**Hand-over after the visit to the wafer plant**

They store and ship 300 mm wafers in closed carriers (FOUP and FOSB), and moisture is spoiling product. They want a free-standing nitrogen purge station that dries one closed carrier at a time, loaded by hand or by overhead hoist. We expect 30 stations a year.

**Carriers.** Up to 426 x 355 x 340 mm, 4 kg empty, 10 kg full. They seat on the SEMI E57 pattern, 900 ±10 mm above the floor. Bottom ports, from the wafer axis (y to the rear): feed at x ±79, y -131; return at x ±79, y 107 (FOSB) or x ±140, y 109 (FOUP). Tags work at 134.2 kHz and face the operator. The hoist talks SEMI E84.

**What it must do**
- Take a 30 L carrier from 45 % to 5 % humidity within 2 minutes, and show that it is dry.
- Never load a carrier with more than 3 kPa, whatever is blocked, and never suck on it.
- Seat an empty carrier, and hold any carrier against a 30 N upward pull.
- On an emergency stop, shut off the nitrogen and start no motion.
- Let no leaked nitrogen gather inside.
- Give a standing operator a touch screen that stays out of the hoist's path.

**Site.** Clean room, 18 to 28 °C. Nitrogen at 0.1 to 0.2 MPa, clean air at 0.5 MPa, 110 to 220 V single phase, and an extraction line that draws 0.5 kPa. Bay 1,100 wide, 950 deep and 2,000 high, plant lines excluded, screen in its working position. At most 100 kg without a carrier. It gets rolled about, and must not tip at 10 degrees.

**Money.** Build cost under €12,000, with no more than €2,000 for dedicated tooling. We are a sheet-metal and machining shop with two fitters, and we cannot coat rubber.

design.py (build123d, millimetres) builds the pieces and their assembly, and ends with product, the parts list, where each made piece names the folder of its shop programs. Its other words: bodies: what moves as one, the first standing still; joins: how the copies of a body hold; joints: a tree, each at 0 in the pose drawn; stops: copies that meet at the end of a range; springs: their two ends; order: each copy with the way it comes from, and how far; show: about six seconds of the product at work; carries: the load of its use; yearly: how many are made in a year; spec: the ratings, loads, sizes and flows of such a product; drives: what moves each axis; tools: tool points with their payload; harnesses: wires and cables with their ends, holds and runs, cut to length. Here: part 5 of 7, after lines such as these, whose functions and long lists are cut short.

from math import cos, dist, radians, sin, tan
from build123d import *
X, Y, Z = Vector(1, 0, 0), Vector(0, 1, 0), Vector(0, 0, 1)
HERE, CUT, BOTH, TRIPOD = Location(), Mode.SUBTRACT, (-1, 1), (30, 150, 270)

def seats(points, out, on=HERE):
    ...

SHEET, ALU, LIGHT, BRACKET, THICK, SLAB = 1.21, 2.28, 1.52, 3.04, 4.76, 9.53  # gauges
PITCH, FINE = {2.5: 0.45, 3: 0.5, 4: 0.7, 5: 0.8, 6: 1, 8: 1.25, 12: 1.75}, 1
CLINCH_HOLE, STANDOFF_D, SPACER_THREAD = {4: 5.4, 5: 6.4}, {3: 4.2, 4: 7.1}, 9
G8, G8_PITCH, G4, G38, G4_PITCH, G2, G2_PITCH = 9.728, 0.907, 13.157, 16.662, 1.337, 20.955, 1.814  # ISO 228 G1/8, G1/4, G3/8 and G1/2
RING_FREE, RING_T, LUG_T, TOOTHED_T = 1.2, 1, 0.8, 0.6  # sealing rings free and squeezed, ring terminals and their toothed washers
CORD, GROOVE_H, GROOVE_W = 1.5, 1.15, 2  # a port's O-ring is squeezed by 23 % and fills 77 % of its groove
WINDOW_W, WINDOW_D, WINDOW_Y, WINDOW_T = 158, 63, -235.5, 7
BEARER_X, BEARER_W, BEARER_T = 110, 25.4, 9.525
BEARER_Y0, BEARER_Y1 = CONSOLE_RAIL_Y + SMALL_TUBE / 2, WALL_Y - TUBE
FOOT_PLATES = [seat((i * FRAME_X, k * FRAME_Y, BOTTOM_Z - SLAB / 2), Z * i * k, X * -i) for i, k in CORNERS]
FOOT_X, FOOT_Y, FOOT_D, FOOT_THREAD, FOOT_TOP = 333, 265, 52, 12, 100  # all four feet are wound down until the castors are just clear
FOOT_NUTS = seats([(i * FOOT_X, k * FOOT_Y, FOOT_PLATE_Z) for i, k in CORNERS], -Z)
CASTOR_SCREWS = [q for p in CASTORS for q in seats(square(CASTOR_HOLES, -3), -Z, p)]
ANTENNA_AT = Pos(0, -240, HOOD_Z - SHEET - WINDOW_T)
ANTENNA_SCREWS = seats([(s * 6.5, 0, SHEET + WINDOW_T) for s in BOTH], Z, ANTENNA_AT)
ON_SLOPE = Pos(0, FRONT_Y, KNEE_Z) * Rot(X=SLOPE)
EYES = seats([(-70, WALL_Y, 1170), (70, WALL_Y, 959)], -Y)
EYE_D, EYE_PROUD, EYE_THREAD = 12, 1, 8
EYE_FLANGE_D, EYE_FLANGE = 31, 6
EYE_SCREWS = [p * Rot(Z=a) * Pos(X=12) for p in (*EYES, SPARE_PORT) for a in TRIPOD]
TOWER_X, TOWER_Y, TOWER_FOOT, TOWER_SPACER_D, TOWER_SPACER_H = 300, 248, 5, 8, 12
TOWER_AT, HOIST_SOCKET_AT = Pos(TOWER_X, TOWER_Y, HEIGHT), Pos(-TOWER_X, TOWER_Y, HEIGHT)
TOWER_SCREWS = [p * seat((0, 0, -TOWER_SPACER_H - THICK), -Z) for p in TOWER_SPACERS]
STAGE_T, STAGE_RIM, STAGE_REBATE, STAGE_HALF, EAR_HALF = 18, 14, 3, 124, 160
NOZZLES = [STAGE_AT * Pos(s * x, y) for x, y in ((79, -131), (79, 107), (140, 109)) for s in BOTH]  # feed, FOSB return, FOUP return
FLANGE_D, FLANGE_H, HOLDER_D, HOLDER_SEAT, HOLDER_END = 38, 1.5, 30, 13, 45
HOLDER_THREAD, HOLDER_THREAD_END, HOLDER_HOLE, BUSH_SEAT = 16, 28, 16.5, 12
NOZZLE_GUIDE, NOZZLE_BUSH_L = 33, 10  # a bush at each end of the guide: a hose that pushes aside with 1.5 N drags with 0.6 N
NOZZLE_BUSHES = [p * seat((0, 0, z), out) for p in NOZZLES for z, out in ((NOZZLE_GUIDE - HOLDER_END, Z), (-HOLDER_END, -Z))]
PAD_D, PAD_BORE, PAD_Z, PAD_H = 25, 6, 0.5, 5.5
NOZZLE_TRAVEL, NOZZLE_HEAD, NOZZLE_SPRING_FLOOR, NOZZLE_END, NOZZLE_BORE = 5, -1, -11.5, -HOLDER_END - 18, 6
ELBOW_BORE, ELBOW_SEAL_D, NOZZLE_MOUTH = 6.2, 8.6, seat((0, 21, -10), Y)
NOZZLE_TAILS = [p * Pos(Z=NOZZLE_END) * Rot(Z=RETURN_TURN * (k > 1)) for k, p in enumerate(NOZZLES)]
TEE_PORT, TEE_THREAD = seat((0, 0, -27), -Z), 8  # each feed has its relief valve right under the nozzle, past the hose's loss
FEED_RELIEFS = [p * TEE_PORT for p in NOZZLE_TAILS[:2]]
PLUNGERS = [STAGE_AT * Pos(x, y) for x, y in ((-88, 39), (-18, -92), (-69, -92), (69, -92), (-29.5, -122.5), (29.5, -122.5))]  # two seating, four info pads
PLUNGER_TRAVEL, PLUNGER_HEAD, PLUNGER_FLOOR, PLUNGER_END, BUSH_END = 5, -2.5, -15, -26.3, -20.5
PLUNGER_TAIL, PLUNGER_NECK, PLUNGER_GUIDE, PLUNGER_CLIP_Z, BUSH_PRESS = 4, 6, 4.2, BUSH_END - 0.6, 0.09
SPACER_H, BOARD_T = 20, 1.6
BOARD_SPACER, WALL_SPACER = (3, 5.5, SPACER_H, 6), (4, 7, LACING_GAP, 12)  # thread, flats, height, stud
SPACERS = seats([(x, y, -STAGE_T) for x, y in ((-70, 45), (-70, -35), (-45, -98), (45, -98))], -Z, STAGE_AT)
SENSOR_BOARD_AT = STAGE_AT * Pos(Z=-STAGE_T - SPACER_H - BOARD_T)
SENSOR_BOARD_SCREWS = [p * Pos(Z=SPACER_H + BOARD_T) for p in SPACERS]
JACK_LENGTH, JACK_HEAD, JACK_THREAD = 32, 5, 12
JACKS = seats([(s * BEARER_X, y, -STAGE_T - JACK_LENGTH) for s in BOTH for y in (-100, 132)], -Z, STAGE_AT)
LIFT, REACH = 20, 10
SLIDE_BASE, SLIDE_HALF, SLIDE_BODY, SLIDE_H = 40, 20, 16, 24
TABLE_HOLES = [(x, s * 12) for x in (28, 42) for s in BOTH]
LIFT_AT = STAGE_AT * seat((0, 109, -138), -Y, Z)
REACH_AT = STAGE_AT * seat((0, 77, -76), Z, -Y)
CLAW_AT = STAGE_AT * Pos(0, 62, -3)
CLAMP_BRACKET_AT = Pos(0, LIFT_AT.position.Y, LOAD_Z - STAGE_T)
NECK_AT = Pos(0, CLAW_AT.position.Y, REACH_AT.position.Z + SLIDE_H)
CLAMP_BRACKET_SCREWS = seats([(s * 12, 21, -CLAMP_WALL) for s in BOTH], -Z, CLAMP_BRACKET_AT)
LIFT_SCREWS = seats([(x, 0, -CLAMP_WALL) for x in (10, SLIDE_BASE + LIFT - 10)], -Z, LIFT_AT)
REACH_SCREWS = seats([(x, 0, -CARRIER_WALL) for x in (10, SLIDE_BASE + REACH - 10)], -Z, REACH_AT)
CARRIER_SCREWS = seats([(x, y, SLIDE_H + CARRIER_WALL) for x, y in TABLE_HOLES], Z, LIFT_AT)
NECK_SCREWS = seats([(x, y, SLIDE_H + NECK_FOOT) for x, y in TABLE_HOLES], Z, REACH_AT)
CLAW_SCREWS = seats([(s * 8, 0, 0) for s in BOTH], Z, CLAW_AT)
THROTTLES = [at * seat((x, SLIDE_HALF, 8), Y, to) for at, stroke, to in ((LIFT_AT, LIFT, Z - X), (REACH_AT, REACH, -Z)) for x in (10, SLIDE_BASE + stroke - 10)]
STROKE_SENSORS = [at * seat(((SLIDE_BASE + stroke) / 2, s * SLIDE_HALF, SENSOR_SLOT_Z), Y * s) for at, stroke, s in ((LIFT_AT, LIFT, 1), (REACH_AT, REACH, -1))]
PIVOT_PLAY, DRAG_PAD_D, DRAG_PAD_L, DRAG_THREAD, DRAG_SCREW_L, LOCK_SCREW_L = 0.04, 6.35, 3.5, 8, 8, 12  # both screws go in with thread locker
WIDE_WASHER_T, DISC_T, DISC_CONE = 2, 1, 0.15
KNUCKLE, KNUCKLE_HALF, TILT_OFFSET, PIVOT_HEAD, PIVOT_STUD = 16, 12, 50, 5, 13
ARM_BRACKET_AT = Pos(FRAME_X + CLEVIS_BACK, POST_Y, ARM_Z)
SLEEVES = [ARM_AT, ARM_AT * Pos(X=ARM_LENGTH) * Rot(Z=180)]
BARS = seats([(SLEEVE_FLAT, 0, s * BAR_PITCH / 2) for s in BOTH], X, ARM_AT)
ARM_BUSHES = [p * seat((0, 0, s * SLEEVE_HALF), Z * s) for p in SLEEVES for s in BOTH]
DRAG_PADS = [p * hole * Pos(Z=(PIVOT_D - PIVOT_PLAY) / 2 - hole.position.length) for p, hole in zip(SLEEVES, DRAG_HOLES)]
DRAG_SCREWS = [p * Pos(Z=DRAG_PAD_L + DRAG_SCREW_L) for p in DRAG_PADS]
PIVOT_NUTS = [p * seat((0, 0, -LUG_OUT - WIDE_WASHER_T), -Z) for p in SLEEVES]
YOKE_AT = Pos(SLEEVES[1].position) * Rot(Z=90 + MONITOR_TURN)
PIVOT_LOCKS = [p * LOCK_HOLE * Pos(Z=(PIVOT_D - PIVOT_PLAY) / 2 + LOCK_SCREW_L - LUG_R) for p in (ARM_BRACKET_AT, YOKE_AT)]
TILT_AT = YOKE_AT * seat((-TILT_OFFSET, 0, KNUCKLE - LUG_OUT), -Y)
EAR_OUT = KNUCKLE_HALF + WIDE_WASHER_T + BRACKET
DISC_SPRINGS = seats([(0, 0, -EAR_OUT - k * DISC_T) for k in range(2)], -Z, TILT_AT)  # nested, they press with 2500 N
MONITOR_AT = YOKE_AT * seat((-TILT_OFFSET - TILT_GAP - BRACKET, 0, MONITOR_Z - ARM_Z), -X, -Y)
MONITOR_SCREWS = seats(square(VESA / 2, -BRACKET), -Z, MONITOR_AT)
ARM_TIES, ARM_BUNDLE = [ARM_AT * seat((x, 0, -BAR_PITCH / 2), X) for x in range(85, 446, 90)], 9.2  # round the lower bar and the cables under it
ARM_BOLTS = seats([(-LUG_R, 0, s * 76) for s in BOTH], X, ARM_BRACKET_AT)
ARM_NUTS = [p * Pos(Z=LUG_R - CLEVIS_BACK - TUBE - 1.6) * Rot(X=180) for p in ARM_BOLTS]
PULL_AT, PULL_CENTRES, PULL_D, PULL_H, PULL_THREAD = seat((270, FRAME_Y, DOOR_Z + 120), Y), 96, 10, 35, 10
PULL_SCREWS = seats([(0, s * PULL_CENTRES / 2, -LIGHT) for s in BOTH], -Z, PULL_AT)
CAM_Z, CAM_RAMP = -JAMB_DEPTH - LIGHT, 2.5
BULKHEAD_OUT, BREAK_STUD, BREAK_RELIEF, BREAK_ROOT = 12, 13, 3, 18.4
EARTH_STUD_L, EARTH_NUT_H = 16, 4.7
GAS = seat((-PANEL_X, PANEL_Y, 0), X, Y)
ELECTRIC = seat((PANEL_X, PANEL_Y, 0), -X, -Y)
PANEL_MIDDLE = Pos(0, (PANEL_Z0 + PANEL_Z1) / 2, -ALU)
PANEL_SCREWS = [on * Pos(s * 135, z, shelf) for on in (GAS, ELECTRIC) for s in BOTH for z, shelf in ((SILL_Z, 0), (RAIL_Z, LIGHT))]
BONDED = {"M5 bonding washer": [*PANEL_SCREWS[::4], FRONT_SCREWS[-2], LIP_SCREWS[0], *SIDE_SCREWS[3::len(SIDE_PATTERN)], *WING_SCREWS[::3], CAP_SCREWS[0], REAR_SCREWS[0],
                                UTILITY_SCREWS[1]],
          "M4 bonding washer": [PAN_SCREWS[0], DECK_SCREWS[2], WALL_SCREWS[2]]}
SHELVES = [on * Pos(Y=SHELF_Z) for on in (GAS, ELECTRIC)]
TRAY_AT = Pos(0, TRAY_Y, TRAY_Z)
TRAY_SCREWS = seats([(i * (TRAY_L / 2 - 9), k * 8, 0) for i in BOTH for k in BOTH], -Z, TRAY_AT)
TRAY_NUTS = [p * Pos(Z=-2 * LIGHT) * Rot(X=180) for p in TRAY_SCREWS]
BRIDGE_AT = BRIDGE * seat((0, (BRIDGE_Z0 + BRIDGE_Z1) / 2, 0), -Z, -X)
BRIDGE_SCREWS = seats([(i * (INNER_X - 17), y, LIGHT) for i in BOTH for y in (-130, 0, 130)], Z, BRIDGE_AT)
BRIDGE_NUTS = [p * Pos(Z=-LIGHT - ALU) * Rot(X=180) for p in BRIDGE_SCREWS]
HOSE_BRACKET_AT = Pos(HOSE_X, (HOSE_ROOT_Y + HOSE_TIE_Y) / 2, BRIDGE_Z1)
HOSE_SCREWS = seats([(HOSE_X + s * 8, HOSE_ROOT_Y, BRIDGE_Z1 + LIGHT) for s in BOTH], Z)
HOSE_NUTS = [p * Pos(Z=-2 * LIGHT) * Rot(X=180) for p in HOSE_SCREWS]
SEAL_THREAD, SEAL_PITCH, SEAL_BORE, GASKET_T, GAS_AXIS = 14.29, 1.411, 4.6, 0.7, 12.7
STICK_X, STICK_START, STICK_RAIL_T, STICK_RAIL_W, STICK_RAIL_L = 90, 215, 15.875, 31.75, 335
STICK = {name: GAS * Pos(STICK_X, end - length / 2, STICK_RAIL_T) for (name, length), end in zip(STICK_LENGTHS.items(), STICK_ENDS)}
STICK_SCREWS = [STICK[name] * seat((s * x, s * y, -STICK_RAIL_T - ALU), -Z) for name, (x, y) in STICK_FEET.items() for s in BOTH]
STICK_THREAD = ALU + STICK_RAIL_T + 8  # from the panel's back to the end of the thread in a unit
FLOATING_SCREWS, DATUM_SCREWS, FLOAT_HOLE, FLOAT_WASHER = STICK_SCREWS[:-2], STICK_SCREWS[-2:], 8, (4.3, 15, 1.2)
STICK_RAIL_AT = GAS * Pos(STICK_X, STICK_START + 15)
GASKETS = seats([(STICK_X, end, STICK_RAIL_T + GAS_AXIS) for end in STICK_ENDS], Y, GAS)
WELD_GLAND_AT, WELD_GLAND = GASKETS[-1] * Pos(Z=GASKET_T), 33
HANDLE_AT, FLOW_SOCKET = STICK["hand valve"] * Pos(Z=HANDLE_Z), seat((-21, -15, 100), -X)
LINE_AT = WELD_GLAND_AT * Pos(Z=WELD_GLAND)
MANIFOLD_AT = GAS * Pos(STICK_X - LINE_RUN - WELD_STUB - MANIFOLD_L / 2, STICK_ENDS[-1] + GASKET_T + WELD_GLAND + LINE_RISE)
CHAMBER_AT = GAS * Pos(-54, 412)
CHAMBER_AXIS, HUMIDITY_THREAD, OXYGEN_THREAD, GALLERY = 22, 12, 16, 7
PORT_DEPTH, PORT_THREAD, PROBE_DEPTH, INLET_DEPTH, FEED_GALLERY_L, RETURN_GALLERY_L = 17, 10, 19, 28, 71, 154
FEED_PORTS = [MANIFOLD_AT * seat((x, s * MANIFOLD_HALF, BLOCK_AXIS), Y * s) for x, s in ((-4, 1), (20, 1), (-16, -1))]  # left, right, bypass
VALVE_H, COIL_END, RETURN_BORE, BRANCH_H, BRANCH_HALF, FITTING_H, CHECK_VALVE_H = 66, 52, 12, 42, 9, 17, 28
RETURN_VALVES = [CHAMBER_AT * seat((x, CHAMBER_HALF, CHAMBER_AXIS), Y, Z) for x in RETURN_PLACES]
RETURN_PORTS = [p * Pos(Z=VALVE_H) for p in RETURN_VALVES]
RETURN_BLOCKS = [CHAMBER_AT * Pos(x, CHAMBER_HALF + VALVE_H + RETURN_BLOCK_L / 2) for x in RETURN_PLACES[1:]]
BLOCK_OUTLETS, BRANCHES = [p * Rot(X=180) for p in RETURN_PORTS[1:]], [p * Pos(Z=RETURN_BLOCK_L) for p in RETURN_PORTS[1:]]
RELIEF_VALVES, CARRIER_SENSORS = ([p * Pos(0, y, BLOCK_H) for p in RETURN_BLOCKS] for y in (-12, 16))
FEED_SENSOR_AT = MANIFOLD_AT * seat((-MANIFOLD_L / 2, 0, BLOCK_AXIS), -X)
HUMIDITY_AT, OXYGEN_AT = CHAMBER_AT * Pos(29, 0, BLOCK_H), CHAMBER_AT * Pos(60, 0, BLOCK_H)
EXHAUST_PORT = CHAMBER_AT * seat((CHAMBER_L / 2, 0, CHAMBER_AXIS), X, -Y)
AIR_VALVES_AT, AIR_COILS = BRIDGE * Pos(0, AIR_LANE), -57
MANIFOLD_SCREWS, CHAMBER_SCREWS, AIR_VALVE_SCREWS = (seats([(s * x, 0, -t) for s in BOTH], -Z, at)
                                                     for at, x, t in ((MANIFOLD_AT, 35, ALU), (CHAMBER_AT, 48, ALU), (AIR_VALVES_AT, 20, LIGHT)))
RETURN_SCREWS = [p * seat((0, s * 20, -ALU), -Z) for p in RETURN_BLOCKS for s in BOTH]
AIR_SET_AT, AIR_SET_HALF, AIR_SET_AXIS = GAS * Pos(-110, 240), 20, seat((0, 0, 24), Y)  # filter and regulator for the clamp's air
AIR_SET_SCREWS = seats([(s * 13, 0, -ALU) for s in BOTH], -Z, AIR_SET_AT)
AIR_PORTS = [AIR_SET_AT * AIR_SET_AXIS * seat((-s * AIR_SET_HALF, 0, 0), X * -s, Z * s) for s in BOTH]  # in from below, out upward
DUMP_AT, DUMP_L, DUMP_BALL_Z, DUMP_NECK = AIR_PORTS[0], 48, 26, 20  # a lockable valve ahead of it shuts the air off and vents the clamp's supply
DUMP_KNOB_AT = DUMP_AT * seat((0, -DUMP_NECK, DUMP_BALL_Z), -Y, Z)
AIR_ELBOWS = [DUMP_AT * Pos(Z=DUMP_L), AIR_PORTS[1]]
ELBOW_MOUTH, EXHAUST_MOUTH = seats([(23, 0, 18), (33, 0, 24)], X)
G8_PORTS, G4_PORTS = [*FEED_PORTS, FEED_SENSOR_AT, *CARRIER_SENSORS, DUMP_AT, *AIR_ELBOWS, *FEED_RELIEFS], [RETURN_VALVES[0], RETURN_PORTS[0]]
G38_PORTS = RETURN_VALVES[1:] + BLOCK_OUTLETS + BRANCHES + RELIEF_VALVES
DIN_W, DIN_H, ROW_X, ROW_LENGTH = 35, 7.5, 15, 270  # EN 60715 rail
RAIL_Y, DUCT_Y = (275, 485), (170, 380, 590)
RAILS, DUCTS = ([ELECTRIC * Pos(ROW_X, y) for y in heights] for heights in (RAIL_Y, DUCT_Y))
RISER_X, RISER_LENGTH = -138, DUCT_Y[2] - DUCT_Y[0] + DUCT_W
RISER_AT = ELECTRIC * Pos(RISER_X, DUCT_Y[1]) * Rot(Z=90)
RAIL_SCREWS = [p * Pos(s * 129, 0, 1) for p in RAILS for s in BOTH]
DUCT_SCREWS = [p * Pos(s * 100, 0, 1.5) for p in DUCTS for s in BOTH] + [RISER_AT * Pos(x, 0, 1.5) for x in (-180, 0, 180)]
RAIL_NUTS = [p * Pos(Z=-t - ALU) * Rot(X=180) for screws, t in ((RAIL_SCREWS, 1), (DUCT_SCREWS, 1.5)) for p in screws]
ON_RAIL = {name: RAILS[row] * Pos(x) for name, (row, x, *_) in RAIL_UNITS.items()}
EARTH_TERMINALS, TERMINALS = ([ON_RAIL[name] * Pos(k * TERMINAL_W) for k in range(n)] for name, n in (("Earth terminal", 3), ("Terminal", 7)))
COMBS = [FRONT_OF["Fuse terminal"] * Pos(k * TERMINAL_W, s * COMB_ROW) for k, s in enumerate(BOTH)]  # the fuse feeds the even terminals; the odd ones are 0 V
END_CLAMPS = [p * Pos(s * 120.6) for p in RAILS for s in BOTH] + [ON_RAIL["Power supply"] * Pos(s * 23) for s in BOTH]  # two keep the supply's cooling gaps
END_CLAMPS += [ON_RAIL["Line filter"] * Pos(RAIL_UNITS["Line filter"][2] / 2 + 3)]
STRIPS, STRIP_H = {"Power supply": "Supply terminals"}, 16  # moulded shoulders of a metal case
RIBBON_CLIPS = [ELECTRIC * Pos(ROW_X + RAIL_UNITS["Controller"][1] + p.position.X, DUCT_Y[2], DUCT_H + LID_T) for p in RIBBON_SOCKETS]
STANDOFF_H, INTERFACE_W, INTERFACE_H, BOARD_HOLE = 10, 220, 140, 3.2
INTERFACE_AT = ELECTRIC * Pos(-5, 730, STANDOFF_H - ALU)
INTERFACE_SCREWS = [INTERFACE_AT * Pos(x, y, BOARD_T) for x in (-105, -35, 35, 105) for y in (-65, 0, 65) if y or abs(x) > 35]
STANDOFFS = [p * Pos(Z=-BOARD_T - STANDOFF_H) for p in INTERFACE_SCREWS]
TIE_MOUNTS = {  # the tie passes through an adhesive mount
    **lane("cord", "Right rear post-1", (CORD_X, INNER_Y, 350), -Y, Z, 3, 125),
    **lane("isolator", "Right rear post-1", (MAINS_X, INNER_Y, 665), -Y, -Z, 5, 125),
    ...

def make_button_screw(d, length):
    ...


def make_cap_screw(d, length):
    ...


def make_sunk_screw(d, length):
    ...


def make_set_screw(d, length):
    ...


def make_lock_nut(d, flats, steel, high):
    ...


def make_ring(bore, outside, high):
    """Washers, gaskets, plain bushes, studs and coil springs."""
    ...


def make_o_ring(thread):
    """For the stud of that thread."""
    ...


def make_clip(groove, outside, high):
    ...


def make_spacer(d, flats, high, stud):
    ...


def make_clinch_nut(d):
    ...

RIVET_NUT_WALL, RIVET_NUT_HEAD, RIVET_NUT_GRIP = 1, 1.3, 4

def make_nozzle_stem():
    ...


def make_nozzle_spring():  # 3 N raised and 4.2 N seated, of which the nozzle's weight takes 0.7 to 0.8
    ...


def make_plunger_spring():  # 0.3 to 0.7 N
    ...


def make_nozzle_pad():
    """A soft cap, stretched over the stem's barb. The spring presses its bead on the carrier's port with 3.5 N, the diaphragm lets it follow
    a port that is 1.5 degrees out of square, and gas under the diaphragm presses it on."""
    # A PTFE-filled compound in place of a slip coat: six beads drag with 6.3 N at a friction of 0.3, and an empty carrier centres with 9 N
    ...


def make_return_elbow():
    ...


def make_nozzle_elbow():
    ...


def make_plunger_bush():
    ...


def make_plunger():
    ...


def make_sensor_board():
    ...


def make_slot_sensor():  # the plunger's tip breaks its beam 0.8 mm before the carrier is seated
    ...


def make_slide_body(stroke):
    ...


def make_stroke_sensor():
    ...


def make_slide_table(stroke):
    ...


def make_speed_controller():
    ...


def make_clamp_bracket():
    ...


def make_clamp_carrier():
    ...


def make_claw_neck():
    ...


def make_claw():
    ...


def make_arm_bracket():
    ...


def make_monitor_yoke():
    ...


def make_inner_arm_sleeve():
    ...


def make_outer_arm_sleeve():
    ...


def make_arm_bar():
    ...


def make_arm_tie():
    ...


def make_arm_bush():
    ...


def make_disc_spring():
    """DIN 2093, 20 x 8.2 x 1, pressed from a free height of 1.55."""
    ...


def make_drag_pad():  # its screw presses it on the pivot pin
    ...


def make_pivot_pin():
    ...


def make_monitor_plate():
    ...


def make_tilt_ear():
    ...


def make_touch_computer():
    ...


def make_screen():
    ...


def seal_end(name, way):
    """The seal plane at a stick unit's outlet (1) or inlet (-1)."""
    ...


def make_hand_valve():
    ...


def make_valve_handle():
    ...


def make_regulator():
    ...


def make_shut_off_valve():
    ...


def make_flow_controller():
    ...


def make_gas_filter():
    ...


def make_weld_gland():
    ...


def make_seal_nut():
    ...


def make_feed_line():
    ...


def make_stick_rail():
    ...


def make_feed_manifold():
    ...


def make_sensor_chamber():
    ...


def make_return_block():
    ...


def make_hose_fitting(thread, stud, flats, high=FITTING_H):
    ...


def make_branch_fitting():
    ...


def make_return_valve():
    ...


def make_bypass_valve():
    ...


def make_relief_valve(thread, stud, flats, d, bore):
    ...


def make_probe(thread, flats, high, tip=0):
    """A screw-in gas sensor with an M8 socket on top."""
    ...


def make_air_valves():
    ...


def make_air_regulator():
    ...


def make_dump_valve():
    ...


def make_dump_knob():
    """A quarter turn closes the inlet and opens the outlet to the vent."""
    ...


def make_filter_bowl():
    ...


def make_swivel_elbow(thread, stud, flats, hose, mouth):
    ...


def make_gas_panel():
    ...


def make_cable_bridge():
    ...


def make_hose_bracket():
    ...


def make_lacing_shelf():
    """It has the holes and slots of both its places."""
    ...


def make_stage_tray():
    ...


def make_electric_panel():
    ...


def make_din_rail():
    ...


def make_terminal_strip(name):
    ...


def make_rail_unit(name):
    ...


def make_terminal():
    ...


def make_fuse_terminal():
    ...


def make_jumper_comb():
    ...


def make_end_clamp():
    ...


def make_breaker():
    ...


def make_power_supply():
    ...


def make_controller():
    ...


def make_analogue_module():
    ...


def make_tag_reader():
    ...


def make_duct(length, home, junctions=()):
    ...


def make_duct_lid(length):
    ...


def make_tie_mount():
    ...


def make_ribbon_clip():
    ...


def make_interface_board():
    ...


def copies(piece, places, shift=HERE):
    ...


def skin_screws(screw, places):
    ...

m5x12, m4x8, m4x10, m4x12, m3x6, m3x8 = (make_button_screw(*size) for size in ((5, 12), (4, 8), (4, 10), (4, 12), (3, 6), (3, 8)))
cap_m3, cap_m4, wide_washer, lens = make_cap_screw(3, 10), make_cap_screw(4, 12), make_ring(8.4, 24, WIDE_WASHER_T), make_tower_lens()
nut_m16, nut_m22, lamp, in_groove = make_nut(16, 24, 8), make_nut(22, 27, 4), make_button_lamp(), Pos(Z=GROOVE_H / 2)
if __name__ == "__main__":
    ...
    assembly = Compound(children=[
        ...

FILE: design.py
        *copies(make_ring(10, BUSH_SEAT, NOZZLE_BUSH_L), NOZZLE_BUSHES, Pos(Z=-NOZZLE_BUSH_L)),  # Nozzle bush
        *copies(make_nozzle_spring(), NOZZLES, Pos(Z=NOZZLE_SPRING_FLOOR)),  # Nozzle spring
        *copies(make_nozzle_stem(), NOZZLES),  # Nozzle stem
        *copies(make_nozzle_pad(), NOZZLES, Pos(Z=PAD_Z)),  # Nozzle pad
        *copies(make_clip(8, 16, 1), NOZZLES, Pos(Z=-HOLDER_END - 1)),  # Nozzle clip
        *copies(make_nozzle_elbow(), NOZZLE_TAILS[:2]),  # Nozzle elbow
        *copies(make_relief_valve(G8, 6, 16, 22, ELBOW_BORE), FEED_RELIEFS),  # Feed relief valve
        *copies(make_return_elbow(), NOZZLE_TAILS[2:]),  # Return elbow
        *copies(make_ring(ELBOW_BORE, ELBOW_SEAL_D, RING_FREE), NOZZLES, Pos(Z=NOZZLE_END - RING_T)),  # Elbow seal
        *copies(make_plunger_bush(), PLUNGERS),  # Plunger bush
        *copies(make_clip(9, 18.5, 1.1), PLUNGERS, Pos(Z=-STAGE_T - 1.1)),  # Bush clip
        *copies(make_plunger_spring(), PLUNGERS, Pos(Z=PLUNGER_FLOOR)),  # Plunger spring
        *copies(make_plunger(), PLUNGERS),  # Plunger
        *copies(make_clip(3.2, 7, 0.6), PLUNGERS, Pos(Z=PLUNGER_CLIP_Z)),  # Plunger clip
        *copies(make_spacer(*BOARD_SPACER), SPACERS),  # Board spacer
        SENSOR_BOARD_AT * make_sensor_board(),  # Sensor board-1
        *copies(make_slot_sensor(), PLUNGERS, Pos(Z=-STAGE_T - SPACER_H)),  # Slot sensor
        *copies(m3x6, SENSOR_BOARD_SCREWS),  # Sensor board screw
        CLAMP_BRACKET_AT * make_clamp_bracket(),  # Clamp bracket-1
        *copies(make_cap_screw(5, 16), CLAMP_BRACKET_SCREWS),  # Bracket screw
        LIFT_AT * make_slide_body(LIFT),  # Lift cylinder-1

        LIFT_AT * make_slide_table(LIFT),  # Lift table-1
        *copies(make_cap_screw(4, 16), LIFT_SCREWS),  # Lift cylinder screw
        REACH_AT * make_clamp_carrier(),  # Clamp carrier-1
        *copies(cap_m3, CARRIER_SCREWS),  # Carrier screw
        REACH_AT * make_slide_body(REACH),  # Reach cylinder-1
        REACH_AT * make_slide_table(REACH),  # Reach table-1
        *copies(cap_m4, REACH_SCREWS),  # Reach cylinder screw
        *copies(make_speed_controller(), THROTTLES),  # Speed controller
        STROKE_SENSORS[0] * make_stroke_sensor(),  # Lift sensor-1
        STROKE_SENSORS[1] * make_stroke_sensor(),  # Reach sensor-1
        NECK_AT * make_claw_neck(),  # Claw neck-1
        *copies(cap_m3, NECK_SCREWS),  # Neck screw
        CLAW_AT * make_claw(),  # Claw-1
        *copies(make_sunk_screw(3, 16), CLAW_SCREWS),  # Claw screw

        ARM_BRACKET_AT * make_arm_bracket(),  # Arm bracket-1
        *copies(make_cap_screw(8, 65), ARM_BOLTS),  # Arm bolt
        SLEEVES[0] * make_inner_arm_sleeve(),  # Inner arm sleeve-1
        SLEEVES[1] * make_outer_arm_sleeve(),  # Outer arm sleeve-1
        *copies(make_arm_bar(), BARS),  # Arm bar
        *copies(make_arm_tie(), ARM_TIES),  # Arm tie
        *copies(make_arm_bush(), ARM_BUSHES),  # Arm bush
        *copies(make_drag_pad(), DRAG_PADS),  # Drag pad
        *copies(make_set_screw(DRAG_THREAD, DRAG_SCREW_L), DRAG_SCREWS),  # Drag screw
        *copies(make_pivot_pin(), SLEEVES),  # Pivot pin
        *copies(make_set_screw(6, LOCK_SCREW_L), PIVOT_LOCKS),  # Pivot set screw
        *copies(make_ring(8.4, 16, 1.6), ARM_NUTS, Pos(Z=-1.6)),  # Washer
        *copies(wide_washer, PIVOT_NUTS, Pos(Z=-WIDE_WASHER_T)),  # Pivot washer
        *copies(make_disc_spring(), DISC_SPRINGS),  # Disc spring
        *copies(make_lock_nut(8, 13, 6.8, 9.2), ARM_NUTS + PIVOT_NUTS + [DISC_SPRINGS[1] * Pos(Z=DISC_T + DISC_CONE)]),  # Lock nut
        YOKE_AT * make_monitor_yoke(),  # Monitor yoke-1
        *copies(wide_washer, [TILT_AT * Pos(Z=z) for z in (KNUCKLE_HALF, -KNUCKLE_HALF - WIDE_WASHER_T)]),  # Friction washer
        *copies(make_tilt_ear(), [TILT_AT * Pos(Z=z) for z in (EAR_OUT - BRACKET, -EAR_OUT)]),  # Tilt ear
        TILT_AT * Pos(Z=EAR_OUT) * make_cap_screw(8, 50),  # Tilt bolt-1
        MONITOR_AT * make_monitor_plate(),  # Monitor plate-1
        MONITOR_AT * make_touch_computer(),  # Touch computer-1
        MONITOR_AT * make_screen(),  # Screen-1
        *copies(m4x10, MONITOR_SCREWS),  # Monitor screw

        GAS * PANEL_MIDDLE * make_gas_panel(),  # Gas panel-1
        *skin_screws(make_button_screw(5, 16), PANEL_SCREWS),  # Inner panel screw
        *copies(make_lacing_shelf(), SHELVES),  # Lacing shelf
        *copies(make_clinch_nut(4), TRAY_NUTS),  # Tray clinch nut
        TRAY_AT * make_stage_tray(),  # Stage tray-1
        *copies(m4x8, TRAY_SCREWS),  # Tray screw
        STICK_RAIL_AT * make_stick_rail(),  # Stick rail-1
        STICK["hand valve"] * make_hand_valve(),  # Hand valve-1
        HANDLE_AT * make_valve_handle(),  # Valve handle-1
        STICK["regulator"] * make_regulator(),  # Regulator-1
        STICK["shut-off"] * make_shut_off_valve(),  # Shut-off valve-1
        STICK["controller"] * make_flow_controller(),  # Flow controller-1
        STICK["filter"] * make_gas_filter(),  # Gas filter-1
        *copies(make_ring(5.6, 11.9, GASKET_T), GASKETS),  # Seal gasket
        *copies(make_ring(*FLOAT_WASHER), STICK_SCREWS + MANIFOLD_SCREWS),  # Stick washer
        *copies(make_cap_screw(4, 25), STICK_SCREWS, Pos(Z=FLOAT_WASHER[2])),  # Stick screw
        *copies(m4x10, MANIFOLD_SCREWS, Pos(Z=FLOAT_WASHER[2])),  # Manifold screw
        WELD_GLAND_AT * make_weld_gland(),  # Weld gland-1
        WELD_GLAND_AT * make_seal_nut(),  # Seal nut-1
        LINE_AT * make_feed_line(),  # Feed line-1
        MANIFOLD_AT * make_feed_manifold(),  # Feed manifold-1
        CHAMBER_AT * make_sensor_chamber(),  # Sensor chamber-1
        RETURN_VALVES[0] * make_bypass_valve(),  # Bypass valve-1
        *copies(make_return_valve(), RETURN_VALVES[1:]),  # Return valve
        *copies(make_return_block(), RETURN_BLOCKS),  # Return block
        *copies(m4x8, RETURN_SCREWS),  # Return block screw
        *copies(make_relief_valve(G38, 8, 24, 28, RETURN_BORE), RELIEF_VALVES),  # Relief valve
        *copies(make_hose_fitting(G8, 6, 16, CHECK_VALVE_H), FEED_PORTS[:2]),  # Check valve
        FEED_PORTS[2] * make_hose_fitting(G8, 6, 16),  # Hose fitting-1
        RETURN_PORTS[0] * make_hose_fitting(G4, 8, 19),  # Bypass fitting-1
        *copies(make_branch_fitting(), BRANCHES),  # Branch fitting
        EXHAUST_PORT * make_swivel_elbow(G2, 10, 27, 16, EXHAUST_MOUTH),  # Exhaust fitting-1
        FEED_SENSOR_AT * make_probe(G8, 17, 48),  # Pressure sensor-1
        *copies(make_probe(G8, 17, 48), CARRIER_SENSORS),  # Carrier sensor
        HUMIDITY_AT * make_probe(HUMIDITY_THREAD, 19, 65, 18),  # Humidity sensor-1
        OXYGEN_AT * make_probe(OXYGEN_THREAD, 27, 75, 16),  # Oxygen sensor-1
        *copies(make_o_ring(G8), G8_PORTS, in_groove),  # Port seal
        *copies(make_o_ring(G4), G4_PORTS, in_groove),  # Bypass seal
        *copies(make_o_ring(G38), G38_PORTS, in_groove),  # Return seal
        EXHAUST_PORT * in_groove * make_o_ring(G2),  # Exhaust seal-1
        HUMIDITY_AT * in_groove * make_o_ring(HUMIDITY_THREAD),  # Small probe seal-1
        OXYGEN_AT * in_groove * make_o_ring(OXYGEN_THREAD),  # Large probe seal-1
        BRIDGE_AT * make_cable_bridge(),  # Cable bridge-1
        *copies(make_clinch_nut(4), BRIDGE_NUTS),  # Bridge clinch nut
        *copies(m4x8, BRIDGE_SCREWS),  # Bridge screw
        *copies(make_clinch_nut(4), HOSE_NUTS),  # Flange clinch nut
        HOSE_BRACKET_AT * make_hose_bracket(),  # Hose bracket-1
        *copies(m4x8, HOSE_SCREWS),  # Hose bracket screw
        AIR_SET_AT * make_air_regulator(),  # Air regulator-1
        AIR_SET_AT * make_filter_bowl(),  # Filter bowl-1
        *copies(m4x8, AIR_SET_SCREWS),  # Regulator screw
        DUMP_AT * make_dump_valve(),  # Dump valve-1
        DUMP_KNOB_AT * make_dump_knob(),  # Dump knob-1
        *copies(make_swivel_elbow(G8, 6, 16, 8, ELBOW_MOUTH), AIR_ELBOWS),  # Air elbow
        AIR_VALVES_AT * make_air_valves(),  # Air valves-1
        *copies(m4x8, CHAMBER_SCREWS + AIR_VALVE_SCREWS),  # Block screw

        ELECTRIC * PANEL_MIDDLE * make_electric_panel(),  # Electric panel-1
        *copies(make_clinch_nut(4), RAIL_NUTS),  # Rail clinch nut
        *copies(make_din_rail(), RAILS),  # DIN rail
        *copies(m4x8, RAIL_SCREWS),  # Rail screw
        *copies(make_duct(ROW_LENGTH, DUCTS[0]), DUCTS),  # Duct
        *copies(make_duct_lid(ROW_LENGTH), DUCTS),  # Duct lid
        RISER_AT * make_duct(RISER_LENGTH, RISER_AT, [y - DUCT_Y[1] for y in DUCT_Y]),  # Riser duct-1
        RISER_AT * make_duct_lid(RISER_LENGTH),  # Riser lid-1
        *copies(make_ribbon_clip(), RIBBON_CLIPS),  # Ribbon clip
        *copies(m4x8, DUCT_SCREWS),  # Duct screw
        *copies(make_end_clamp(), END_CLAMPS),  # End clamp
        *copies(make_rail_unit("Earth terminal"), EARTH_TERMINALS),  # Earth terminal
        ON_RAIL["Fuse terminal"] * make_fuse_terminal(),  # Fuse terminal-1
        *copies(make_terminal(), TERMINALS),  # Terminal
        *copies(make_jumper_comb(), COMBS),  # Jumper comb
        ON_RAIL["Breaker"] * make_breaker(),  # Breaker-1
        ON_RAIL["Line filter"] * make_rail_unit("Line filter"),  # Line filter-1
        ON_RAIL["Power supply"] * make_power_supply(),  # Power supply-1
        *copies(make_terminal_strip("Power supply"), [ON_RAIL["Power supply"] * Rot(Z=a) for a in (0, 180)]),  # Supply terminals
        ON_RAIL["Safety relay"] * make_rail_unit("Safety relay"),  # Safety relay-1
        ON_RAIL["Controller"] * make_controller(),  # Controller-1
        ON_RAIL["Analogue module"] * make_analogue_module(),  # Analogue module-1
        ON_RAIL["Tag reader"] * make_tag_reader(),  # Tag reader-1
        *copies(make_ring(3, STANDOFF_D[3], STANDOFF_H), STANDOFFS),  # Standoff
        INTERFACE_AT * make_interface_board(),  # Interface board-1
        *copies(m3x6, INTERFACE_SCREWS),  # Interface screw
        *copies(make_tie_mount(), [p for _, p in TIE_MOUNTS.values()]),  # Tie mount
    ])


# ================================================================ the product
IVORY, SATIN, STAINLESS, ARM_GREY, BLACK = "#dcded2 paint", "aluminium", "stainless steel", "#75756c paint", "black plastic"
S235, DC01, AL5052, AL6061, SS304, SS316L = ("mild steel S235", "steel DC01", "aluminium 5052-H32", "aluminium 6061-T6", "stainless steel 304", "stainless steel 316L")
ACETAL, FKM, BRASS = "acetal (POM)", "rubber FKM", "brass C360"


def xyz(place, x=0, y=0, z=0):
    return [round(v, 3) for v in (place * Pos(x, y, z)).position]


def way(place, x=0, y=0, z=1):
    return [round(v, 5) for v in (place * Pos(x, y, z)).position - place.position]


def each(name, which):
    """The copies of a piece: as many as it has places, or those with these numbers."""
    return [f"{name}-{k}" for k in (which if isinstance(which[0], int) else range(1, len(which) + 1))]


def made(material, finish, *names, **more):
    return {n: {"folder": n.lower().replace(" ", "_"), "material": material, "finish": finish, **more} for n in names}


def bought(what, *names, finish=STAINLESS, **more):
    return {n: {"bought": what, "finish": finish, **more} for n in names}


def unit(what, name, finish, grams, *threads, **more):
    return bought(what, name, finish=finish, grams=grams, **({"threads": list(threads)} if threads else {}), **more)


def rivet_nut(d, grams):
    return unit(f"blind rivet nut M{d}, knurled, countersunk head, steel", f"M{d} rivet nut", "zinc steel", grams, thread(False, d, PITCH[d], -RIVET_NUT_GRIP, -RIVET_NUT_GRIP - d - 0.5))


def spacer(name, grams, d, _, high, stud):
    return unit(f"hexagon spacer M{d} x {high}, male and female", name, STAINLESS, grams, thread(True, d, PITCH[d], 0, -stud), thread(False, d, PITCH[d], high, high - SPACER_THREAD))


def thread(male, d, pitch, z0, z1, at=HERE):
    return {"male": male, "d": d, "pitch": pitch, "from": xyz(at, z=z0), "to": xyz(at, z=z1)}


def tapped(places, d, start, end, home=HERE):
    return [thread(False, d, PITCH[d], -start, -end, home.inverse() * p) for p in places]


def stick_threads(name, inlet, outlet):
    ends = [thread(True, SEAL_THREAD, SEAL_PITCH, -4.8, -15.7, seal_end(name, w)) if kind == "male" else thread(False, SEAL_THREAD, SEAL_PITCH, 12.7, 0, seal_end(name, w))
            for w, kind in ((-1, inlet), (1, outlet)) if kind]
    k = 2 * list(STICK).index(name)
    return ends + tapped(STICK_SCREWS[k:k + 2], 4, ALU + STICK_RAIL_T, STICK_THREAD, STICK[name])


def slide_unit(name, stroke, grams):
    what, ends = f"air slide table cylinder, twin 8 bore, {stroke} stroke, 0.5 MPa, with a two-point magnetic sensor", (10, SLIDE_BASE + stroke - 10)
    return {**unit(what, f"{name} cylinder", SATIN, grams, *tapped(seats([(x, 0, 0) for x in ends], -Z), 4, 0, 9),
                   *tapped(seats([(x, SLIDE_HALF, 8) for x in ends], Y), 5, 0, 5)),
            **unit(what, f"{name} table", SATIN, 60, *tapped([Pos(x, y, SLIDE_H) for x, y in TABLE_HOLES], 3, 0, 6.5)),
            **unit(what, f"{name} sensor", BLACK, 2)}


def joint(name, kind, on, place, span=None, axis=(0, 0, 1), moves=None, **more):
    return {"name": name, "type": kind, "on": on, "moves": moves or name, "at": xyz(place), "axis": way(place, *axis), **({"range": span} if span else {}), **more}


def stops(name, ends, *between):
    return [{"joint": name, "at": at, "between": list(between)} for at in ends]


def put(what, side=None, travel=40, **more):
    step = {"put": [what] if isinstance(what, str) else what, **more}
    return step if side is None else {**step, "from": list(side), "travel": travel}


def fit(name, places, travel=20, first=1):
    """Steps that put copies in along their own axes, one step for each direction, after their bonding washers."""
    washers, sides = [put(f"{washer}-{k}", way(p), travel) for washer, at in BONDED.items() for k, p in enumerate(at, 1) if p in places], {}
    for k, p in enumerate(places):
        sides.setdefault(tuple(way(p)), []).append(f"{name}-{first + k}")
    return washers + [put(names, side, travel) for side, names in sides.items()]


def mounts(*on):
    """Steps that stick the tie mounts on these copies."""
    return [put(f"Tie mount-{k}", way(p), 60) for k, (copy, p) in enumerate(TIE_MOUNTS.values(), 1) if copy in on]


def with_strips(copy):
    name = copy.rpartition("-")[0]
    return [copy, *each(STRIPS[name], (1, 2))] if name in STRIPS else copy


def group(name, *steps):
    return {"group": name, "steps": list(steps)}


CASTOR = "swivel castor, 50 nylon wheel, 70 high, 50 kg"
BUTTON = "19 mm stainless push button, momentary, two poles, ring lamp 24 V 0.4 W"
STOP = "22 mm emergency stop switch, latching, 2 NC, 24 V 3 A"
SIGNAL = "signal tower 50 mm, four LED lamps with buzzer, 24 V 4 W"
COMPUTER = "15.6 inch touch panel computer, 24 V 30 W"
FAN, ISOLATOR = "fan 80 x 25 with brushless motor and finger guard, 24 V 2 W", "rotary isolator switch, two poles, lockable, 250 V 16 A"
HINGE, LATCH = "butt hinge 50 x 50, stainless", "quarter-turn cam latch with wing knob and key lock"
DOOR_SWITCH = "door interlock switch, two poles, 24 V 3 A, sprung tappet that pulls out for service and resets as the door shuts"
HAND_VALVE = "quarter-turn ball valve, 316L with PTFE seats, lockable, 1/4 face seal"
AIR_SET = "air filter and regulator with gauge, 5 um, 0.05 to 0.85 MPa, G1/8"
DUMP_VALVE = "lockable 3/2 shut-off and vent valve, quarter turn, G1/8 with swivel nipple, 1 MPa"
SUPPLY = "power supply 100 to 240 V, 24 V 120 W, with rail clip"
SIX, FOUR = range(1, 7), range(1, 5)
SLOPE_OUT, SLOPE_IN = way(ON_SLOPE), way(ON_SLOPE, z=-1)
SIDES = ("Left", "Right")
CROSS_RAILS = {"Front sill": "front post", "Rear sill": "rear post", "Seam rail": "front post", "Console rail": "deck rail",
               "Wall rail": "deck rail", "Header rail": "rear post", "Top rail": "rear post"}
SIGNAL_PARTS = ["Signal foot-1", "Signal base-1", "Blue lens-1", "Signal ring-1", "Amber lens-1", "Signal ring-2", "Green lens-1", "Signal ring-3", "Red lens-1", "Signal top-1"]
ROWS = [["End clamp-1", *each("Earth terminal", EARTH_TERMINALS), "Breaker-1", "Line filter-1", "End clamp-7", "End clamp-5", "Power supply-1", "End clamp-6",
         "Fuse terminal-1", *each("Terminal", TERMINALS), "End clamp-2"],
        ["End clamp-3", "Safety relay-1", "Controller-1", "Analogue module-1", "Tag reader-1", "End clamp-4"]]
NOZZLE_ELBOWS = each("Nozzle elbow", NOZZLES[:2]) + each("Return elbow", NOZZLES[2:])
UNDER_FEEDS = {k: [f"Port seal-{G8_PORTS.index(p) + 1}", f"Feed relief valve-{k}"] for k, p in enumerate(FEED_RELIEFS, 1)}
UNIONS = ["Bulkhead-1", "Bulkhead-2", "Exhaust bulkhead-1"]
ARM_SLEEVES = ["Inner arm sleeve-1", "Outer arm sleeve-1"]
LAMP_RINGS = ["Green lamp ring-1", "Clear lamp ring-1", "Clear lamp ring-2", "Blue lamp ring-1"]

pieces = {
    **made(S235, IVORY, *[f"{s} {n}" for s in SIDES for n in ("front post", "rear post", "sill", "deck rail")], "Knee", *CROSS_RAILS, "Latch keeper", "Tower bracket", "Post sleeve",
           "Door jamb", "Door lintel", "Isolator plate"),
    **made(S235, IVORY, "Foot plate", threads=tapped(FOOT_NUTS[:1], 12, 0, SLAB, FOOT_PLATES[0]) + tapped(CASTOR_SCREWS[:4], 6, 3, 3 + SLAB, FOOT_PLATES[0])),
    **made(S235, IVORY, "Bearer", threads=[thread(False, 12, 1, 0, BEARER_T, Pos(Y=p.position.Y - BEARER_Y0)) for p in JACKS[:2]]),
    **made(DC01, IVORY, "Front panel", "Console", "Hood cheek", "Left wing shell", "Right wing shell", "Left wing side", "Right wing side",
           "Tower cap", "Utility panel"),
    **made(AL5052, SATIN, "Base pan", "Deck", "Back wall", "Gas panel", "Electric panel", "Cable bridge", "Lacing shelf", "Stage tray", "Lacing frame", "Hose bracket",
           "Filter frame"),
    **made(AL5052, IVORY, "Left side panel", "Right side panel", "Rear cover", "Door"),
    **made(AL6061, SATIN, "Sensor mount", threads=[thread(False, EYE_THREAD, FINE, 1, -ALU - EYE_FLANGE), *tapped(EYE_SCREWS[:3], 2.5, ALU, ALU + EYE_FLANGE, EYES[0])]),
    **made(AL6061, SATIN, "Stage plate", "Clamp bracket", "Clamp carrier", "Claw neck", "Stick rail", "Sensor chamber", "Return block", "Air break"),
    **made(AL6061, ARM_GREY, "Arm bracket", "Inner arm sleeve", "Outer arm sleeve", "Arm bar", "Monitor yoke"),
    **made(S235, ARM_GREY, "Monitor plate", "Tilt ear"),
    **made(SS304, STAINLESS, "Anchor plate", "Locating pin", "Nozzle holder", "Nozzle spring", "Plunger", "Plunger spring", "Claw", "Pivot pin"),
    **made(BRASS, "brass", "Drag pad"),
    **made(SS304, STAINLESS, "Jack post", threads=[thread(True, 12, 1, -7, -JACK_LENGTH)]),
    **made(SS316L, STAINLESS, "Nozzle stem", "Feed line", "Feed manifold"),
    **made(ACETAL, BLACK, "Antenna window"),
    **made(ACETAL, BLACK, "Blanking cap", threads=tapped(EYE_SCREWS[:3], 2.5, ALU, ALU + EYE_FLANGE, EYES[0])),
    **made(ACETAL, "white plastic", "Plunger bush"),
    **made(FKM, "black rubber", "Nozzle pad"),
    **made("FR4", "green plastic", "Sensor board", "Interface board"),

    **bought("ISO7380 M5x12", "Front screw", "Lip screw", finish="blackened steel"),
    **bought("ISO7380 M5x12", "Side screw", "Upper side screw", "Top screw", "Rear screw", "Utility screw"), **bought("ISO7380 M5x16", "Inner panel screw"),
    **bought("ISO7380 M4x12", "Pan screw", "Console screw", "Deck screw"),
    **bought("ISO7380 M4x8", "Wall screw", "Cam screw", "Block screw", "Rail screw", "Duct screw", "Bridge screw",
             "Tray screw", "Regulator screw", "Return block screw", "Lacing screw", "Hose bracket screw"),
    **bought("ISO7380 M4x10", "Isolator screw", "Pull screw", "Monitor screw", "Manifold screw"), **bought("ISO7380 M4x25", "Signal screw"),
    **bought("ISO7380 M4x35", "Fan screw"), **bought("ISO10511 M4", "Fan nut"), **bought("ISO4017 M4x8", "Wing top screw"),
    **bought("ISO7380 M3x6", "Sensor board screw", "Interface screw"), **bought("ISO7380 M3x8", "Window screw"),
    **bought("ISO7380 M2.5x8", "Mount screw"), **bought("ISO7380 M6x12", "Castor screw"),
    **bought("ISO10642 M5x12", "Anchor screw", "Door leaf screw"), **bought("ISO10642 M5x16", "Post leaf screw"),
    **bought("ISO10642 M3x16", "Antenna screw", "Claw screw"), **bought("ISO2338 4x8", "Holder dowel"),
    **bought("ISO4762 M3x10", "Carrier screw", "Neck screw"), **bought("ISO4762 M4x12", "Pin screw", "Reach cylinder screw"),
    **bought("ISO4762 M4x16", "Lift cylinder screw"), **bought("ISO4762 M4x25", "Stick screw"), **bought("ISO4762 M4x40", "Switch screw"),
    **bought("ISO4762 M5x16", "Bracket screw"), **bought("ISO4762 M5x40", "Stage screw"), **bought("ISO4762 M5x10", "Shell bolt"),
    **bought("ISO4762 M8x50", "Tilt bolt"), **bought("ISO4762 M8x65", "Arm bolt"), **bought("ISO4026 M8x8", "Drag screw"), **bought("ISO4026 M6x12", "Pivot set screw"),
    **bought("ISO4032 M12", "Foot nut"), **bought("ISO4035 M16x1", "Holder nut", "Bulkhead nut"), **bought("ISO4035 M12x1", "Jack nut"), **bought("ISO4035 M8x1", "Sensor nut"),
    **bought("ISO7040 M8", "Lock nut"), **bought("ISO7089 M8", "Washer"), **unit("large washer ISO 7093, 8.4 x 24 x 2, stainless", "Pivot washer", STAINLESS, 6),
    **unit("wide washer 4.3 x 15 x 1.2, stainless", "Stick washer", STAINLESS, 1.5),
    **unit("large nylon washer 8.4 x 24 x 2", "Friction washer", "white plastic", 0.9, material="PA6"),
    **unit("disc spring DIN 2093, 20 x 8.2 x 1", "Disc spring", "blackened steel", 2),
    **bought("DIN6799 8", "Nozzle clip"), **bought("DIN6799 3.2", "Plunger clip"), **bought("DIN6799 9", "Bush clip"),
    **bought("STANDOFF M3x10", "Standoff"), **bought("GLAND M16", "Cable gland", finish=BLACK),
    **bought("STUD M5x16", "Earth stud"), **bought("ISO4032 M5", "Earth nut"),
    **unit("weld stud ISO 13918 PT M5 x 16, coppered steel", "Weld stud", "copper", 2.3, thread(True, 5, PITCH[5], EARTH_STUD_L, 1), material=S235),
    **bought("toothed lock washer DIN 6797 A 5.3, stainless", "Toothed washer", "M5 bonding washer", grams=0.2),
    **bought("toothed lock washer DIN 6797 A 4.3, stainless", "M4 bonding washer", grams=0.1),
    **rivet_nut(4, 1.2), **rivet_nut(5, 1.8),
    **bought("CLINCH M4", "Wing clinch nut", "Tray clinch nut", "Flange clinch nut", "Rail clinch nut", "Bridge clinch nut"),
    **bought("CLINCH M5", "Shell clinch nut", "Door clinch nut"),
    **unit("panel nut M19x1", "Button nut", STAINLESS, 3, thread(False, 19, 1, 0, 3)),
    **unit("panel nut M22x1", "Panel nut", STAINLESS, 8, thread(False, 22, 1, 0, 4)),
    **unit("panel nut M28x1", "Exhaust nut", STAINLESS, 15, thread(False, 28, 1, 0, 5)),
    **unit("gland lock nut M16x1.5", "Gland nut", BLACK, 2, thread(False, 16, 1.5, 0, 5)),
    **spacer("Board spacer", 4, *BOARD_SPACER), **spacer("Wall spacer", 7, *WALL_SPACER), **bought("STANDOFF M4x20", "Wall standoff"),
    **unit("D-sub screw lock, M3 stud, 4-40 socket, brass", "Screw lock", "brass", 1, thread(True, 3, 0.5, 0, -6)), **unit("round spacer 4.2 x 8 x 12", "Signal spacer", STAINLESS, 3.4),
    **unit("polymer plain bush 10 x 12 x 10", "Nozzle bush", "#d8d2a8 plastic", 0.5), **unit("flanged polymer plain bush 16 x 18 x 17", "Arm bush", "dark grey plastic", 1.6),
    **unit("open grommet, 20 bore, for a 28 hole", "Grommet", "black rubber", 3, material="rubber EPDM"),

    **unit("levelling foot M12, stainless, 52 swivel base", "Levelling foot", "chrome", 210, thread(True, 12, 1.75, 31, FOOT_TOP - THICK), thread(False, 5, 0.8, 0, 10)),
    **unit(CASTOR, "Castor plate", "zinc steel", 90), **unit(CASTOR, "Castor fork", "zinc steel", 100), **unit(CASTOR, "Castor wheel", BLACK, 40),
    **unit(HINGE, "Post leaf", STAINLESS, 55), **unit(HINGE, "Door leaf", STAINLESS, 45),
    **unit(LATCH, "Latch housing", "chrome", 35, thread(True, 22, 1, 0, -18)),
    **unit(LATCH, "Latch knob", BLACK, 25, thread(False, 4, 0.7, CAM_Z - 3.8, CAM_Z + 6)), **unit(LATCH, "Latch cam", "zinc steel", 22),
    **unit("soft self-adhesive EPDM foam strip 9 x 5, 6 kPa at 40 % squeeze", "Door seal", "black rubber", 10, material="foam"),
    **unit("bow handle 10 x 96 x 40, M4, aluminium", "Door pull", SATIN, 32, *tapped(PULL_SCREWS, 4, LIGHT, LIGHT + PULL_THREAD, PULL_AT)),
    **unit("open-cell filter foam, 30 pores an inch, 10 thick", "Filter mat", "dark grey plastic", 7, material="foam"),
    **bought("STUD M4x20", "Filter stud"), **bought("DIN466 M4", "Filter nut"),
    **unit(DOOR_SWITCH, "Door switch", BLACK, 30), **unit(DOOR_SWITCH, "Switch tappet", "red plastic", 2),

    **unit(BUTTON, "Button body", STAINLESS, 18, thread(True, 19, 1, 0, -20)), **unit(BUTTON, "Button cap", STAINLESS, 3),
    **unit(BUTTON, "Green lamp ring", "#25e05a plastic", 1), **unit(BUTTON, "Clear lamp ring", "#55554e plastic", 1), **unit(BUTTON, "Blue lamp ring", "#7fb0ff plastic", 1),
    **unit(STOP, "Emergency stop body", STAINLESS, 40, thread(True, 22, 1, 0, -16)), **unit(STOP, "Emergency stop button", "#c8352e plastic", 10),
    **unit(SIGNAL, "Signal base", "#e4e2d6 plastic", 220, *tapped(TOWER_SCREWS, 4, THICK + TOWER_SPACER_H, 28, TOWER_AT)),
    **unit(SIGNAL, "Signal foot", BLACK, 8), **unit(SIGNAL, "Signal ring", "white plastic", 20), **unit(SIGNAL, "Signal top", "white plastic", 12),
    **unit(SIGNAL, "Blue lens", "#1a1ab4 plastic", 45), **unit(SIGNAL, "Amber lens", "#e08a0c plastic", 45),
    **unit(SIGNAL, "Green lens", "#0a8032 plastic", 45), **unit(SIGNAL, "Red lens", "#b81e22 plastic", 45),
    **unit(COMPUTER, "Touch computer", BLACK, 4200, *tapped(MONITOR_SCREWS, 4, BRACKET, BRACKET + 9, MONITOR_AT)), **unit(COMPUTER, "Screen", "#3c3c3e plastic", 300),

    **unit("RFID antenna 134.2 kHz, 1 W", "Antenna", BLACK, 60, *tapped(ANTENNA_SCREWS, 3, SHEET + WINDOW_T, 18, ANTENNA_AT)),
    **unit("diffuse photoelectric sensor M8, 24 V 0.4 W", "Presence sensor", STAINLESS, 12, thread(True, 8, 1, 6, -30)),
    **unit("slotted photo-interrupter ITR9608-F, 5 mm gap, 20 mA", "Slot sensor", BLACK, 1),

    **slide_unit("Lift", LIFT, 110), **slide_unit("Reach", REACH, 90),
    **unit("elbow speed controller M5, 4 mm hose", "Speed controller", "white plastic", 6, thread(True, 5, 0.8, 0, -4)),
    **unit("two 5/3 closed-centre double solenoid valves with hand overrides on a manifold, 24 V 0.8 W", "Air valves", "light grey plastic", 240,
           *tapped(AIR_VALVE_SCREWS, 4, LIGHT, LIGHT + 8, AIR_VALVES_AT)),  # without current both slides stay where they are
    **unit(DUMP_VALVE, "Dump valve", SATIN, 85, thread(True, G8, G8_PITCH, 0, -6), thread(False, G8, G8_PITCH, DUMP_L, DUMP_L - 8)), **unit(DUMP_VALVE, "Dump knob", "red plastic", 15),
    **unit(AIR_SET, "Air regulator", "light grey paint", 200, *tapped(AIR_SET_SCREWS, 4, ALU, ALU + 8, AIR_SET_AT),
           *(thread(False, G8, G8_PITCH, 0, -8, AIR_SET_AT.inverse() * p) for p in AIR_PORTS)), **unit(AIR_SET, "Filter bowl", "clear", 30),
    **unit("push-in swivel elbow G1/8, 8 mm hose", "Air elbow", "white plastic", 14, thread(True, G8, G8_PITCH, 0, -6)),
    **unit("push-in bulkhead union 8 mm, stainless", "Bulkhead", STAINLESS, 35, thread(True, 16, 1, 0, -20)),
    **unit("push-in bulkhead connector 16 mm to G1/2 female, stainless", "Exhaust bulkhead", STAINLESS, 120, thread(True, 28, 1, 0, -20),
           thread(False, G2, G2_PITCH, BULKHEAD_OUT, BULKHEAD_OUT - BREAK_STUD - 2)),
    **unit(HAND_VALVE, "Hand valve", STAINLESS, 260, *stick_threads("hand valve", None, "female")), **unit(HAND_VALVE, "Valve handle", "blue plastic", 15),
    **unit("pressure regulator 316L with gauge, 0 to 0.4 MPa, 1/4 face seal", "Regulator", STAINLESS, 600, *stick_threads("regulator", "male", "male")),
    **unit("solenoid valve 2/2 normally closed, 316L, 1/4 face seal, 24 V 5 W", "Shut-off valve", STAINLESS, 340, *stick_threads("shut-off", "female", "female")),
    **unit("mass flow controller, nitrogen 50 standard L/min, 316L, 1/4 face seal, 24 V 5 W", "Flow controller", STAINLESS, 900, *stick_threads("controller", "male", "male")),
    **unit("in-line gas filter 0.003 um, 316L, 1/4 face seal", "Gas filter", STAINLESS, 150, *stick_threads("filter", "female", "male")),
    **unit("face seal gasket 1/4, nickel", "Seal gasket", STAINLESS, 0.5), **unit("face seal weld gland 1/4", "Weld gland", STAINLESS, 12, material=SS316L),
    **unit("face seal female nut 1/4", "Seal nut", STAINLESS, 27, thread(False, SEAL_THREAD, SEAL_PITCH, -12.7, 0)),
    **unit("flat sealing ring inside G1/8, FKM", "Elbow seal", "black rubber", 0.2, material=FKM),
    **{name: {"bought": f"ORING {round(d)}x{CORD}", "finish": "black rubber", "material": FKM} for name, d in (
        ("Port seal", G8), ("Bypass seal", G4), ("Return seal", G38), ("Exhaust seal", G2), ("Small probe seal", HUMIDITY_THREAD), ("Large probe seal", OXYGEN_THREAD))},
    **unit("push-in female elbow G1/8 with a second G1/8 port in line, 6 mm hose, stainless", "Nozzle elbow", STAINLESS, 30, thread(False, G8, G8_PITCH, 7, 0),
           thread(False, G8, G8_PITCH, 0, -TEE_THREAD, TEE_PORT)),
    **unit("low-pressure relief valve G1/8, PVDF and FKM, opens at 2 kPa, passes 25 L/min at 2.5 kPa", "Feed relief valve", "white plastic", 14, thread(True, G8, G8_PITCH, 0, -6)),
    **unit("push-in female elbow G1/8, 10 mm hose, stainless", "Return elbow", STAINLESS, 30, thread(False, G8, G8_PITCH, 7, 0)),
    **unit("push-in fitting G1/8, 6 mm hose, stainless", "Hose fitting", STAINLESS, 12, thread(True, G8, G8_PITCH, 0, -6)),
    **unit("push-in fitting G1/4, 6 mm hose, stainless", "Bypass fitting", STAINLESS, 20, thread(True, G4, G4_PITCH, 0, -8)),
    **unit("push-in check valve G1/8, 6 mm hose, 316L, opens at 5 kPa", "Check valve", STAINLESS, 30, thread(True, G8, G8_PITCH, 0, -6)),
    **unit("push-in swivel Y fitting G3/8, two 10 mm hoses", "Branch fitting", "white plastic", 48, thread(True, G38, G4_PITCH, 0, -8)),
    **unit("push-in swivel elbow G1/2, 16 mm hose", "Exhaust fitting", "white plastic", 65, thread(True, G2, G2_PITCH, 0, -10)),
    **unit("low-pressure solenoid valve 2/2 normally closed, 8 mm orifice, G1/4 with swivel nipple, 24 V 5 W", "Bypass valve", STAINLESS, 240,
           thread(True, G4, G4_PITCH, 0, -8), thread(False, G4, G4_PITCH, VALVE_H, VALVE_H - PORT_THREAD)),
